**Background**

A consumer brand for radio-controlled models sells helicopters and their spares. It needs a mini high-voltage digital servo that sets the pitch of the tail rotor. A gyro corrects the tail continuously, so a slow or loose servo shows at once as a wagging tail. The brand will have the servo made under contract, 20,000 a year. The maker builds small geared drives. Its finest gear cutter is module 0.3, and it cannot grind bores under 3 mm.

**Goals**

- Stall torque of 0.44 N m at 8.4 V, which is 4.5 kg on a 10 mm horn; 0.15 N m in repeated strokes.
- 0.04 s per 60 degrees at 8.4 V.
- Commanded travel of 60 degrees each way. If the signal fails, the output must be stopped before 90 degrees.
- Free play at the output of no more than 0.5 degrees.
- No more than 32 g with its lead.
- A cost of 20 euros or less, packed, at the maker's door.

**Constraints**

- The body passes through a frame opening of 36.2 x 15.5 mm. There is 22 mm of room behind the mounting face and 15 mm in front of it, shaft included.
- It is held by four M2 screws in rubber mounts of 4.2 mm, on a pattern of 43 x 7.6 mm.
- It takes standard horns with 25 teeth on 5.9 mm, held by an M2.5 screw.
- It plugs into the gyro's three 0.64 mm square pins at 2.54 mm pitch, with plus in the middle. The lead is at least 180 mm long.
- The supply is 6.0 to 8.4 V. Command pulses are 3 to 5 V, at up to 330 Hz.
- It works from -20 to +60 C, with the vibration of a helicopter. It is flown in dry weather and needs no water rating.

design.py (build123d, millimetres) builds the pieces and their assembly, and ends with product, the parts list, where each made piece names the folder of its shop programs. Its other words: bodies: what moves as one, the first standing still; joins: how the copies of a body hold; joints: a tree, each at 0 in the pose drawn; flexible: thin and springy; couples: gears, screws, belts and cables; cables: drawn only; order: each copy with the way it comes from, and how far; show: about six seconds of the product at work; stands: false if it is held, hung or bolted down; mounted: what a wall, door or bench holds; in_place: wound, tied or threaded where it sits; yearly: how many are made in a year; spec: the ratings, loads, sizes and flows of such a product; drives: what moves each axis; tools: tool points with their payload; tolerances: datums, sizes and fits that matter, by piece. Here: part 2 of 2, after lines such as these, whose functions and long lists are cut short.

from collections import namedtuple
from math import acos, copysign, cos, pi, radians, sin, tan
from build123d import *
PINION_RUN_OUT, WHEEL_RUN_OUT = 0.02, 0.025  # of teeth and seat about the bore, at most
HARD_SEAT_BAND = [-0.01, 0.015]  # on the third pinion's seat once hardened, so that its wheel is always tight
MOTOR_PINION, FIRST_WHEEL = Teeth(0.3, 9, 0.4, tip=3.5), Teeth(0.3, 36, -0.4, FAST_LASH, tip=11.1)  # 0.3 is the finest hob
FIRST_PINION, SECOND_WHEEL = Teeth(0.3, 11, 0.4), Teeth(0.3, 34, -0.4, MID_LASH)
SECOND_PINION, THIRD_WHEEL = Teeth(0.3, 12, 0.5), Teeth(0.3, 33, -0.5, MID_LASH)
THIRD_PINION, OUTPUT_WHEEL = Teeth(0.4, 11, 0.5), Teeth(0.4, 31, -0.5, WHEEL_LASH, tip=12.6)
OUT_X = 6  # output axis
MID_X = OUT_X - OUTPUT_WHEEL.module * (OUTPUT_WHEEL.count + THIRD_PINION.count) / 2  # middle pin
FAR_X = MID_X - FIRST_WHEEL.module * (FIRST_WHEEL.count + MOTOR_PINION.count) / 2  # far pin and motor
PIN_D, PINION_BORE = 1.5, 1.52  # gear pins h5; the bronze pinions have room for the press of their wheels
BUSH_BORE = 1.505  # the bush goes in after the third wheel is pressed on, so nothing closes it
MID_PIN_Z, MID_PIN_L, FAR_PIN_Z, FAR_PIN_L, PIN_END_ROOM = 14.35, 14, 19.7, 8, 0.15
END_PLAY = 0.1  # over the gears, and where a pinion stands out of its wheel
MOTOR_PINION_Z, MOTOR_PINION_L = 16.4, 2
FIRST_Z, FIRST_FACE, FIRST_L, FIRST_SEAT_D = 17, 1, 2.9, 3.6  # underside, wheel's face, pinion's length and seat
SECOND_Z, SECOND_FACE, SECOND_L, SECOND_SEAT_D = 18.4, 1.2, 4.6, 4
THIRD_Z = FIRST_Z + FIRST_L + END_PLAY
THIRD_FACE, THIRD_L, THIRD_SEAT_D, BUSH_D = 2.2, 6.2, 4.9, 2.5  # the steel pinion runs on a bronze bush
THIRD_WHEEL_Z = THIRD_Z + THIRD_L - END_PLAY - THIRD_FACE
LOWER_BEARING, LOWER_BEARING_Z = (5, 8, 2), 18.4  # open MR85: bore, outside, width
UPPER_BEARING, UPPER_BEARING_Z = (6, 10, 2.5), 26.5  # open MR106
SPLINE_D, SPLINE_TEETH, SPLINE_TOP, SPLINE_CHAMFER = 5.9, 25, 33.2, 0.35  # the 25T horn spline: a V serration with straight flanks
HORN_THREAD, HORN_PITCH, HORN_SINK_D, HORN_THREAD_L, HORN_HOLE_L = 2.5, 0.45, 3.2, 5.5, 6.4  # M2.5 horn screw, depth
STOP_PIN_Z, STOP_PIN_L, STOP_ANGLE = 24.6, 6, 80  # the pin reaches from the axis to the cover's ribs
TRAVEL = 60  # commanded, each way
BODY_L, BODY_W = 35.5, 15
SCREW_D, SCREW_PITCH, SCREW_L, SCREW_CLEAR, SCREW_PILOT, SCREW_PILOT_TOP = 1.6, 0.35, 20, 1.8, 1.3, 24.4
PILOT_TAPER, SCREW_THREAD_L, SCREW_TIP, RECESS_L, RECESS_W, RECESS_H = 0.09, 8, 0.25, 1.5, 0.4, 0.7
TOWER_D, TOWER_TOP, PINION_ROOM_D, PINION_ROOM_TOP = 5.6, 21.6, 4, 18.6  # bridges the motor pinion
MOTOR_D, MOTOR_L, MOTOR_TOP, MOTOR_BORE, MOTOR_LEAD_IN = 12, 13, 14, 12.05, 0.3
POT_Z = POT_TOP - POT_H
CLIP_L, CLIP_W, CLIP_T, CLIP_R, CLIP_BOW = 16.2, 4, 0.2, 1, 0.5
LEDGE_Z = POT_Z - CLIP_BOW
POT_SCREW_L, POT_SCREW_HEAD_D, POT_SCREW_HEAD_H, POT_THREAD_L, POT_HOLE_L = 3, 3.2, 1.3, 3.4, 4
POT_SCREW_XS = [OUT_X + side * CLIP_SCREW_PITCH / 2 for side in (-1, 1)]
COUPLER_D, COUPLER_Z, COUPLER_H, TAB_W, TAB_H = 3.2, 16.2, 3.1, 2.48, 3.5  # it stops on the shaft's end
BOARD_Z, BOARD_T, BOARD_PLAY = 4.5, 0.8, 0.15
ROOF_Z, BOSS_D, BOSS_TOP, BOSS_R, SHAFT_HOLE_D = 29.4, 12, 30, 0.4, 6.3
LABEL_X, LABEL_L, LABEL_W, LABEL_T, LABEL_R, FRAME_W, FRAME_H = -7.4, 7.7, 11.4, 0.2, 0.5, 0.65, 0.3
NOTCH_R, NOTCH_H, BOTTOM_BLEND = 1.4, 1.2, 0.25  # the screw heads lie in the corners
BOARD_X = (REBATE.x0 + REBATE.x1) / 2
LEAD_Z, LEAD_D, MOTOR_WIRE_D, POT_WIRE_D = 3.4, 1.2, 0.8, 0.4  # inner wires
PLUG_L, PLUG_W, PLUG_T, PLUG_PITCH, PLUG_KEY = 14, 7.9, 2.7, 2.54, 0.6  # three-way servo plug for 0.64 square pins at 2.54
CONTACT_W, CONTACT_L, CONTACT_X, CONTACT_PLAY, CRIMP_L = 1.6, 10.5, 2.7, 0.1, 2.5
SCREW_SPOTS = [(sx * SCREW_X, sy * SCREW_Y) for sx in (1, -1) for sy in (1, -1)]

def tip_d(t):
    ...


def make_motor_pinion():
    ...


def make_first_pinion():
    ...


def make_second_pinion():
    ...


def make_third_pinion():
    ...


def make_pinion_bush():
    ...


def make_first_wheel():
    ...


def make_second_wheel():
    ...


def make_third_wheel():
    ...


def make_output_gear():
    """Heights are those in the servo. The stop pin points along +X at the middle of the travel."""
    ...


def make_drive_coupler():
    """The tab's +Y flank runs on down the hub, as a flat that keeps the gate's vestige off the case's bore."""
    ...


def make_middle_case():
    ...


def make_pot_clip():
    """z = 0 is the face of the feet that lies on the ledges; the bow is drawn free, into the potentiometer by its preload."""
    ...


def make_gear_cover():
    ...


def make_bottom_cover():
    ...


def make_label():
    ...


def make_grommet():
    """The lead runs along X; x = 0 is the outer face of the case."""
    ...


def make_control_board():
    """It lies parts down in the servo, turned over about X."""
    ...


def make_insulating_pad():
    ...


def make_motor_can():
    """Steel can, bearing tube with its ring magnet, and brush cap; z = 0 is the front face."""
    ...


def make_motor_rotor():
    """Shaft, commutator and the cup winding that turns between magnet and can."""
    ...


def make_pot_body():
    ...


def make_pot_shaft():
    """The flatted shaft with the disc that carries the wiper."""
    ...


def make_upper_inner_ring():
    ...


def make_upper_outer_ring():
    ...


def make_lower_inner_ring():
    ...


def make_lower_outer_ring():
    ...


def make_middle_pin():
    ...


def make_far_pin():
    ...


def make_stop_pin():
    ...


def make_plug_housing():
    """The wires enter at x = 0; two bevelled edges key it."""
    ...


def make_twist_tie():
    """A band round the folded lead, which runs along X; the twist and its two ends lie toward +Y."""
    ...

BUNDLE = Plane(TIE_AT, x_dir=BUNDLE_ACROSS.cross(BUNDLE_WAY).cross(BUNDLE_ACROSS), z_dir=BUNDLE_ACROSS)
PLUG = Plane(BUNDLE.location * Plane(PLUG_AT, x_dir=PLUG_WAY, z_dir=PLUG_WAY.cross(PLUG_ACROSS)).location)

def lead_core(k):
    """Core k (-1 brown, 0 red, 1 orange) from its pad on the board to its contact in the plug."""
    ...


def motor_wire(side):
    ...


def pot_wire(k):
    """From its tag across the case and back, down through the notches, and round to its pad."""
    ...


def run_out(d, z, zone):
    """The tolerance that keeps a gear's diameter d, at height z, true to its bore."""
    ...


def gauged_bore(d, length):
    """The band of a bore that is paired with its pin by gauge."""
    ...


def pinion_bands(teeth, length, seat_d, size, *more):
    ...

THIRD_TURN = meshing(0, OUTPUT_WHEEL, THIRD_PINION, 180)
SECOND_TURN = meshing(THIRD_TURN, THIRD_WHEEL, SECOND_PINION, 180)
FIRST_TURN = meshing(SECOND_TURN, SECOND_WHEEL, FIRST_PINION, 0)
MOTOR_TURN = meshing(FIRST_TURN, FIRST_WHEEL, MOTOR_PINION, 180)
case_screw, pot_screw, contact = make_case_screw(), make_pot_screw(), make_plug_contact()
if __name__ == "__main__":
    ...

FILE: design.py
    assembly = Compound(children=[
        Location() * make_middle_case(),  # Middle case-1
        Location() * make_gear_cover(),  # Gear cover-1
        Location() * make_bottom_cover(),  # Bottom cover-1
        *[Location((x, y, NOTCH_H), (180, 0, 0)) * case_screw for x, y in SCREW_SPOTS],  # Case screw
        Location((LABEL_X, 0, ROOF_Z)) * make_label(),  # Label-1
        Location((FAR_X, 0, MOTOR_TOP)) * make_motor_can(),  # Motor can-1
        Location((FAR_X, 0, MOTOR_TOP)) * make_motor_rotor(),  # Motor rotor-1
        Location((FAR_X, 0, MOTOR_PINION_Z), (0, 0, MOTOR_TURN)) * make_motor_pinion(),  # Motor pinion-1
        Location((MID_X, 0, MID_PIN_Z)) * make_middle_pin(),  # Middle pin-1
        Location((FAR_X, 0, FAR_PIN_Z)) * make_far_pin(),  # Far pin-1
        Location((MID_X, 0, FIRST_Z), (0, 0, FIRST_TURN)) * make_first_pinion(),  # First pinion-1
        Location((MID_X, 0, FIRST_Z + END_PLAY), (0, 0, FIRST_TURN)) * make_first_wheel(),  # First wheel-1
        Location((FAR_X, 0, TOWER_TOP), (0, 0, SECOND_TURN)) * make_second_pinion(),  # Second pinion-1
        Location((FAR_X, 0, SECOND_Z), (0, 0, SECOND_TURN)) * make_second_wheel(),  # Second wheel-1
        Location((MID_X, 0, THIRD_Z + THIRD_L), (180, 0, -THIRD_TURN)) * make_third_pinion(),  # Third pinion-1
        Location((MID_X, 0, THIRD_Z)) * make_pinion_bush(),  # Pinion bush-1
        Location((MID_X, 0, THIRD_WHEEL_Z + THIRD_FACE), (180, 0, -THIRD_TURN)) * make_third_wheel(),  # Third wheel-1
        Location((OUT_X, 0, 0)) * make_output_gear(),  # Output gear-1
        Location((OUT_X, 0, STOP_PIN_Z), (0, 90, 0)) * make_stop_pin(),  # Stop pin-1
        Location((OUT_X, 0, LOWER_BEARING_Z)) * make_lower_inner_ring(),  # Lower bearing inner ring-1
        Location((OUT_X, 0, LOWER_BEARING_Z)) * make_lower_outer_ring(),  # Lower bearing outer ring-1
        Location((OUT_X, 0, UPPER_BEARING_Z)) * make_upper_inner_ring(),  # Upper bearing inner ring-1
        Location((OUT_X, 0, UPPER_BEARING_Z)) * make_upper_outer_ring(),  # Upper bearing outer ring-1
        Location((OUT_X, 0, COUPLER_Z)) * make_drive_coupler(),  # Drive coupler-1
        Location((OUT_X, 0, POT_Z)) * make_pot_body(),  # Potentiometer body-1
        Location((OUT_X, 0, POT_Z)) * make_pot_shaft(),  # Potentiometer shaft-1
        Location((OUT_X, 0, LEDGE_Z)) * make_pot_clip(),  # Potentiometer clip-1
        *[Location((x, 0, LEDGE_Z - CLIP_T), (180, 0, 0)) * pot_screw for x in POT_SCREW_XS],  # Potentiometer screw
        Location((BOARD_X, 0, BOARD_Z + BOARD_T)) * make_insulating_pad(),  # Insulating pad-1
        Location((BOARD_X, 0, BOARD_Z + BOARD_T), (180, 0, 0)) * make_control_board(),  # Control board-1
        Location((BODY_L / 2, 0, LEAD_Z)) * make_grommet(),  # Grommet-1
        PLUG.location * make_plug_housing(),  # Plug housing-1
        *[PLUG.location * Pos(CONTACT_X, k * PLUG_PITCH) * contact for k in (-1, 0, 1)],  # Plug contact
        BUNDLE.location * make_twist_tie(),  # Twist tie-1
    ])

MOTOR = "coreless motor 12 x 13, shaft 1, N42SH magnet, 8.4 V, 2.7 ohm, 33000 rpm, 7.4 mN m and 3.1 A stalled"
POT = "servo potentiometer 9 mm, 5k linear, 220 degrees, flatted shaft 1.6"
UPPER, LOWER = "ball bearing MR106, open, 6 x 10 x 2.5", "ball bearing MR85, open, 5 x 8 x 2"
PLUG_NAME = "three-way servo plug, 2.54 pitch, 3 A"
HARD_ANODISED = "#7a7d82 anodised aluminium"
Z = [0, 0, 1]
BELOW = [0, 0, -1]

product = {
    "name": "Mini high-voltage coreless tail servo",
    "yearly": 20000,
    "pieces": {
        "Middle case": {"folder": "middle_case", "material": "aluminium 6061-T6", "finish": "#d0202a anodised aluminium",
                        "threads": [{"male": False, "d": SCREW_D, "pitch": SCREW_PITCH, "from": [x, 0, LEDGE_Z], "to": [x, 0, LEDGE_Z + POT_THREAD_L]} for x in POT_SCREW_XS]},
        "Gear cover": {"folder": "gear_cover", "material": "PA6-GF30", "finish": "#1e1e20 plastic"},
        "Bottom cover": {"folder": "bottom_cover", "material": "PA6-GF30", "finish": "#1e1e20 plastic"},
        "Label": {"folder": "label", "material": "PET", "finish": "#dc3a3a plastic"},
        "Motor pinion": {"folder": "motor_pinion", "material": "brass C360", "finish": "brass"},
        "First pinion": {"folder": "first_pinion", "material": "phosphor bronze", "finish": "bronze"},
        "Second pinion": {"folder": "second_pinion", "material": "phosphor bronze", "finish": "bronze"},
        "Third pinion": {"folder": "third_pinion", "material": "alloy steel 42CrMo4", "finish": "steel"},
        "Pinion bush": {"folder": "pinion_bush", "material": "phosphor bronze", "finish": "bronze"},
        "First wheel": {"folder": "first_wheel", "material": "aluminium 7075-T6", "finish": HARD_ANODISED},
        "Second wheel": {"folder": "second_wheel", "material": "aluminium 7075-T6", "finish": HARD_ANODISED},
        "Third wheel": {"folder": "third_wheel", "material": "aluminium 7075-T6", "finish": HARD_ANODISED},
        "Output gear": {"folder": "output_gear", "material": "aluminium 7075-T6", "finish": HARD_ANODISED,
                        "threads": [{"male": False, "d": HORN_THREAD, "pitch": HORN_PITCH, "from": [0, 0, SPLINE_TOP], "to": [0, 0, SPLINE_TOP - HORN_THREAD_L]}]},
        "Drive coupler": {"folder": "drive_coupler", "material": "acetal (POM)", "finish": "black plastic"},
        "Potentiometer clip": {"folder": "potentiometer_clip", "material": "stainless spring steel 301", "finish": "stainless steel", "flexible": True},
        "Control board": {"folder": "control_board", "material": "FR4", "finish": "green plastic"},
        "Insulating pad": {"folder": "insulating_pad", "material": "foam", "finish": "black foam"},
        "Grommet": {"folder": "grommet", "material": "TPE", "finish": "black rubber"},
        "Motor can": {"bought": MOTOR, "material": "steel, nickel plated", "finish": "nickel", "grams": 6.5},
        "Motor rotor": {"bought": MOTOR, "material": "stainless steel", "finish": "copper", "grams": 0.9},
        "Potentiometer body": {"bought": POT, "material": "PBT", "finish": "black plastic", "grams": 0.6},
        "Potentiometer shaft": {"bought": POT, "material": "brass", "finish": "brass", "grams": 0.2},
        "Upper bearing inner ring": {"bought": UPPER, "material": "bearing steel", "finish": "steel", "grams": 0.2},
        "Upper bearing outer ring": {"bought": UPPER, "material": "bearing steel", "finish": "steel", "grams": 0.4},
        "Lower bearing inner ring": {"bought": LOWER, "material": "bearing steel", "finish": "steel", "grams": 0.1},
        "Lower bearing outer ring": {"bought": LOWER, "material": "bearing steel", "finish": "steel", "grams": 0.2},
        "Middle pin": {"bought": "hardened and ground steel pin 1.5 h5 x 14", "material": "hardened steel", "finish": "steel", "grams": 0.19},
        "Far pin": {"bought": "hardened and ground steel pin 1.5 h5 x 8", "material": "hardened steel", "finish": "steel", "grams": 0.11},
        "Stop pin": {"bought": "hardened and ground dowel pin ISO 8734 1.5 m6 x 6", "material": "hardened steel", "finish": "steel", "grams": 0.08},
        "Case screw": {"bought": "thread-forming pan head screw 1.6 x 20, cross recess, nickel plated", "material": "steel", "finish": "nickel", "grams": 0.33,
                       "threads": [{"male": True, "d": SCREW_D, "pitch": -0.5, "from": [0, 0, SCREW_THREAD_L - SCREW_L], "to": [0, 0, -SCREW_L]}]},
        "Potentiometer screw": {"bought": "pan head screw ISO 7045 M1.6 x 3, cross recess, with locking patch", "material": "steel", "finish": "nickel", "grams": 0.11,
                                "threads": [{"male": True, "d": SCREW_D, "pitch": SCREW_PITCH, "from": [0, 0, 0], "to": [0, 0, -POT_SCREW_L]}]},
        "Plug housing": {"bought": PLUG_NAME, "material": "PA6", "finish": "#1e1e20 plastic", "grams": 0.25},
        "Plug contact": {"bought": PLUG_NAME, "material": "brass, gold plated", "finish": "gold", "grams": 0.07},
        "Twist tie": {"bought": "foil twist tie 4 mm", "material": "PET", "finish": "gold", "grams": 0.1, "flexible": True},
    },
    "bodies": {
        "case": ["Middle case-1"],
        "output": ["Output gear-1", "Stop pin-1", "Lower bearing outer ring-1", "Upper bearing inner ring-1", "Drive coupler-1", "Potentiometer shaft-1"],
        "third gear": ["Third pinion-1", "Pinion bush-1", "Third wheel-1"],
        "second gear": ["Second pinion-1", "Second wheel-1"],
        "first gear": ["First pinion-1", "First wheel-1"],
        "rotor": ["Motor rotor-1", "Motor pinion-1"],
    },
    "joins": [
        ["Motor can-1", "Middle case-1", "glue"],
        ["Motor pinion-1", "Motor rotor-1", "press"],
        ["First pinion-1", "First wheel-1", "press"],
        ["Second pinion-1", "Second wheel-1", "press"],
        ["Third pinion-1", "Third wheel-1", "press"],
        ["Pinion bush-1", "Third pinion-1", "glue"],
        ["Middle pin-1", "Middle case-1", "press"],
        ["Stop pin-1", "Output gear-1", "press"],
        ["Drive coupler-1", "Potentiometer shaft-1", "press"],  # its slit tab is also sprung into the output gear, which no join says
        ["Lower bearing outer ring-1", "Output gear-1", "press"],
        ["Upper bearing outer ring-1", "Gear cover-1", "press"],
        ["Label-1", "Gear cover-1", "glue"],
        ["Insulating pad-1", "Control board-1", "glue"],
    ],
    "joints": [
        {"name": "output", "type": "hinge", "on": "case", "moves": "output", "at": [OUT_X, 0, UPPER_BEARING_Z], "axis": Z, "range": [-TRAVEL, TRAVEL]},  # stops lie at STOP_ANGLE
        {"name": "third gear", "type": "hinge", "on": "case", "moves": "third gear", "at": [MID_X, 0, THIRD_WHEEL_Z], "axis": Z},
        {"name": "second gear", "type": "hinge", "on": "case", "moves": "second gear", "at": [FAR_X, 0, THIRD_WHEEL_Z], "axis": Z},
        {"name": "first gear", "type": "hinge", "on": "case", "moves": "first gear", "at": [MID_X, 0, SECOND_Z], "axis": Z},
        {"name": "rotor", "type": "hinge", "on": "case", "moves": "rotor", "at": [FAR_X, 0, MOTOR_TOP], "axis": Z},
    ],
    "couples": [
        {"follows": "third gear", "drive": "output", "ratio": -OUTPUT_WHEEL.count / THIRD_PINION.count, "between": ["Third pinion-1", "Output gear-1"]},
        {"follows": "second gear", "drive": "third gear", "ratio": -THIRD_WHEEL.count / SECOND_PINION.count, "between": ["Second pinion-1", "Third wheel-1"]},
        {"follows": "first gear", "drive": "second gear", "ratio": -SECOND_WHEEL.count / FIRST_PINION.count, "between": ["First pinion-1", "Second wheel-1"]},
        {"follows": "rotor", "drive": "first gear", "ratio": -FIRST_WHEEL.count / MOTOR_PINION.count, "between": ["Motor pinion-1", "First wheel-1"]},
    ],
    # Through 95.8 : 1 at 75%, less the drop in lead and bridge: 0.445 N m (at the board's limit of 2.6 A) and 2040 degrees a second at 8.4 V,
    # 0.35 N m and 1440 at 6 V. At 8.4 V, 60 degrees take 0.029 s running and 0.039 s from rest.
    "drives": [{"joint": "output", "by": ["Motor can-1", "Motor rotor-1"], "rated": 0.15, "peak": 0.443, "speed": 1500, "brake": False}],
    "tools": [{"on": "Output gear-1", "at": [OUT_X, 0, SPLINE_TOP], "payload_kg": 4.5}],  # the stall force on a 10 mm horn; no horn is fitted, so it stands at the spline
    # Rails: 6.0 to 8.4 V, limited to 2.6 A (2.9 A without the limit), from the gyro through the plug and the red and brown cores to the bridge (Q1 to Q4)
    #   and the regulator (U2); 4 V, 15 mA, from U2 to the controller (U1) and the potentiometer.
    # Motor: the bridge, through two wires from J2 and J4; it brakes through both low sides. U1 reads its current at R8, and after 1 s of stall holds it
    #   to 0.8 A. Potentiometer: U1's analogue input, through three wires to J3.
    # Command pulse, 3 to 5 V: the orange core to J1, and through R1 to U1. No holding brake, fan or stop button: it stops when the supply is taken away.
    # U1 is programmed on the board's test pads; its program is no part of this design
    "cables": [
        {"d": LEAD_D, "finish": "#4a2a24 plastic", "through": lead_core(-1)},
        {"d": LEAD_D, "finish": "#c0202a plastic", "through": lead_core(0)},
        {"d": LEAD_D, "finish": "#e8782a plastic", "through": lead_core(1)},
        {"d": MOTOR_WIRE_D, "finish": "red plastic", "through": motor_wire(1)},
        {"d": MOTOR_WIRE_D, "finish": "blue plastic", "through": motor_wire(-1)},
        {"d": POT_WIRE_D, "finish": "red plastic", "through": pot_wire(-1)},
        {"d": POT_WIRE_D, "finish": "yellow plastic", "through": pot_wire(0)},
        {"d": POT_WIRE_D, "finish": "black plastic", "through": pot_wire(1)},
    ],
    # Motor and potentiometer go in with their wires on, and the potentiometer's hang out of the case beside the board's notch. The lead is threaded through
    # the grommet, and all wires are soldered to the board's open side once it is in. The gears are greased before the cover goes on; the plug's contacts
    # are crimped first and then pushed into the housing. These have no steps
    "order": [
        {"put": ["Middle case-1"]},
        {"group": "motor", "steps": [{"put": ["Motor can-1", "Motor rotor-1"]}, {"put": ["Motor pinion-1"], "from": Z, "travel": 4}]},
        {"put": ["@motor"], "from": BELOW, "travel": 16},
        {"group": "potentiometer", "steps": [{"put": ["Potentiometer body-1", "Potentiometer shaft-1"]}, {"put": ["Drive coupler-1"], "from": Z, "travel": 4}]},
        {"put": ["@potentiometer"], "from": BELOW, "travel": 20},
        {"put": ["Potentiometer clip-1"], "from": BELOW, "travel": 11},
        {"put": ["Potentiometer screw-1", "Potentiometer screw-2"], "from": BELOW, "travel": 11},
        {"group": "board", "steps": [{"put": ["Control board-1"]}, {"put": ["Insulating pad-1"], "from": Z, "travel": 3}]},
        {"put": ["@board"], "from": BELOW, "travel": 6},
        {"put": ["Grommet-1"], "from": BELOW, "travel": 6},
        {"put": ["Middle pin-1", "Far pin-1"], "from": Z, "travel": 8},
        {"group": "first gear", "steps": [{"put": ["First pinion-1"]}, {"put": ["First wheel-1"], "from": BELOW, "travel": 3}]},
        {"put": ["@first gear"], "from": Z, "travel": 12},
        {"group": "second gear", "steps": [{"put": ["Second wheel-1"]}, {"put": ["Second pinion-1"], "from": Z, "travel": 3}]},
        {"put": ["@second gear"], "from": Z, "travel": 11},
        {"group": "output", "steps": [{"put": ["Output gear-1"]}, {"put": ["Stop pin-1"], "from": [1, 0, 0], "travel": 8},
                                      {"put": ["Lower bearing inner ring-1", "Lower bearing outer ring-1"], "from": BELOW, "travel": 3}]},
        {"put": ["@output"], "from": Z, "travel": 11},
        {"group": "third gear", "steps": [{"put": ["Third pinion-1"]}, {"put": ["Third wheel-1"], "from": Z, "travel": 3},
                                          {"put": ["Pinion bush-1"], "from": Z, "travel": 7}]},
        {"put": ["@third gear"], "from": Z, "travel": 14},
        {"group": "cover", "steps": [{"put": ["Gear cover-1"]}, {"put": ["Upper bearing inner ring-1", "Upper bearing outer ring-1"], "from": BELOW, "travel": 15}]},
        {"put": ["@cover"], "from": Z, "travel": 19},
        {"put": ["Bottom cover-1"], "from": BELOW, "travel": 5},
        {"put": [f"Case screw-{k}" for k in (1, 2, 3, 4)], "from": BELOW, "travel": 22},
        {"put": ["Label-1"], "from": Z, "travel": 5},
        {"put": ["Plug housing-1", "Plug contact-1", "Plug contact-2", "Plug contact-3"], "from": list(PLUG.x_dir), "travel": 15},
        {"put": ["Twist tie-1"], "in_place": "tied"},
    ],
    "show": [
        {"move": {"output": TRAVEL}, "seconds": 1.2},
        {"move": {"output": -TRAVEL}, "seconds": 2},
        {"move": {"output": 20}, "seconds": 1},
        {"move": {"output": -20}, "seconds": 0.8},
        {"move": {"output": 0}, "seconds": 1},
    ],
    "tolerances": {
        "First pinion": pinion_bands(FIRST_PINION, FIRST_L, FIRST_SEAT_D, "h6", gauged_bore(PINION_BORE, FIRST_L)),
        "Second pinion": pinion_bands(SECOND_PINION, SECOND_L, SECOND_SEAT_D, "h6", gauged_bore(PINION_BORE, SECOND_L)),
        "Third pinion": pinion_bands(THIRD_PINION, THIRD_L, THIRD_SEAT_D, HARD_SEAT_BAND),
        "Pinion bush": {"features": [gauged_bore(BUSH_BORE, THIRD_L)]},
        "Second wheel": {"features": [run_out(tip_d(SECOND_WHEEL), SECOND_FACE / 2, WHEEL_RUN_OUT)]},
        "Third wheel": {"features": [run_out(tip_d(THIRD_WHEEL), THIRD_FACE / 2, WHEEL_RUN_OUT)]},
    },
    "stands": False,
    "mounted": ["Gear cover-1"],
    "spec": {"grams": 26.3, "volts": 8.4, "mates": [["Output gear-1", "M2.5"]],
             "loads": [{"joint": "output", "newton_metres": 0.443}]},
}
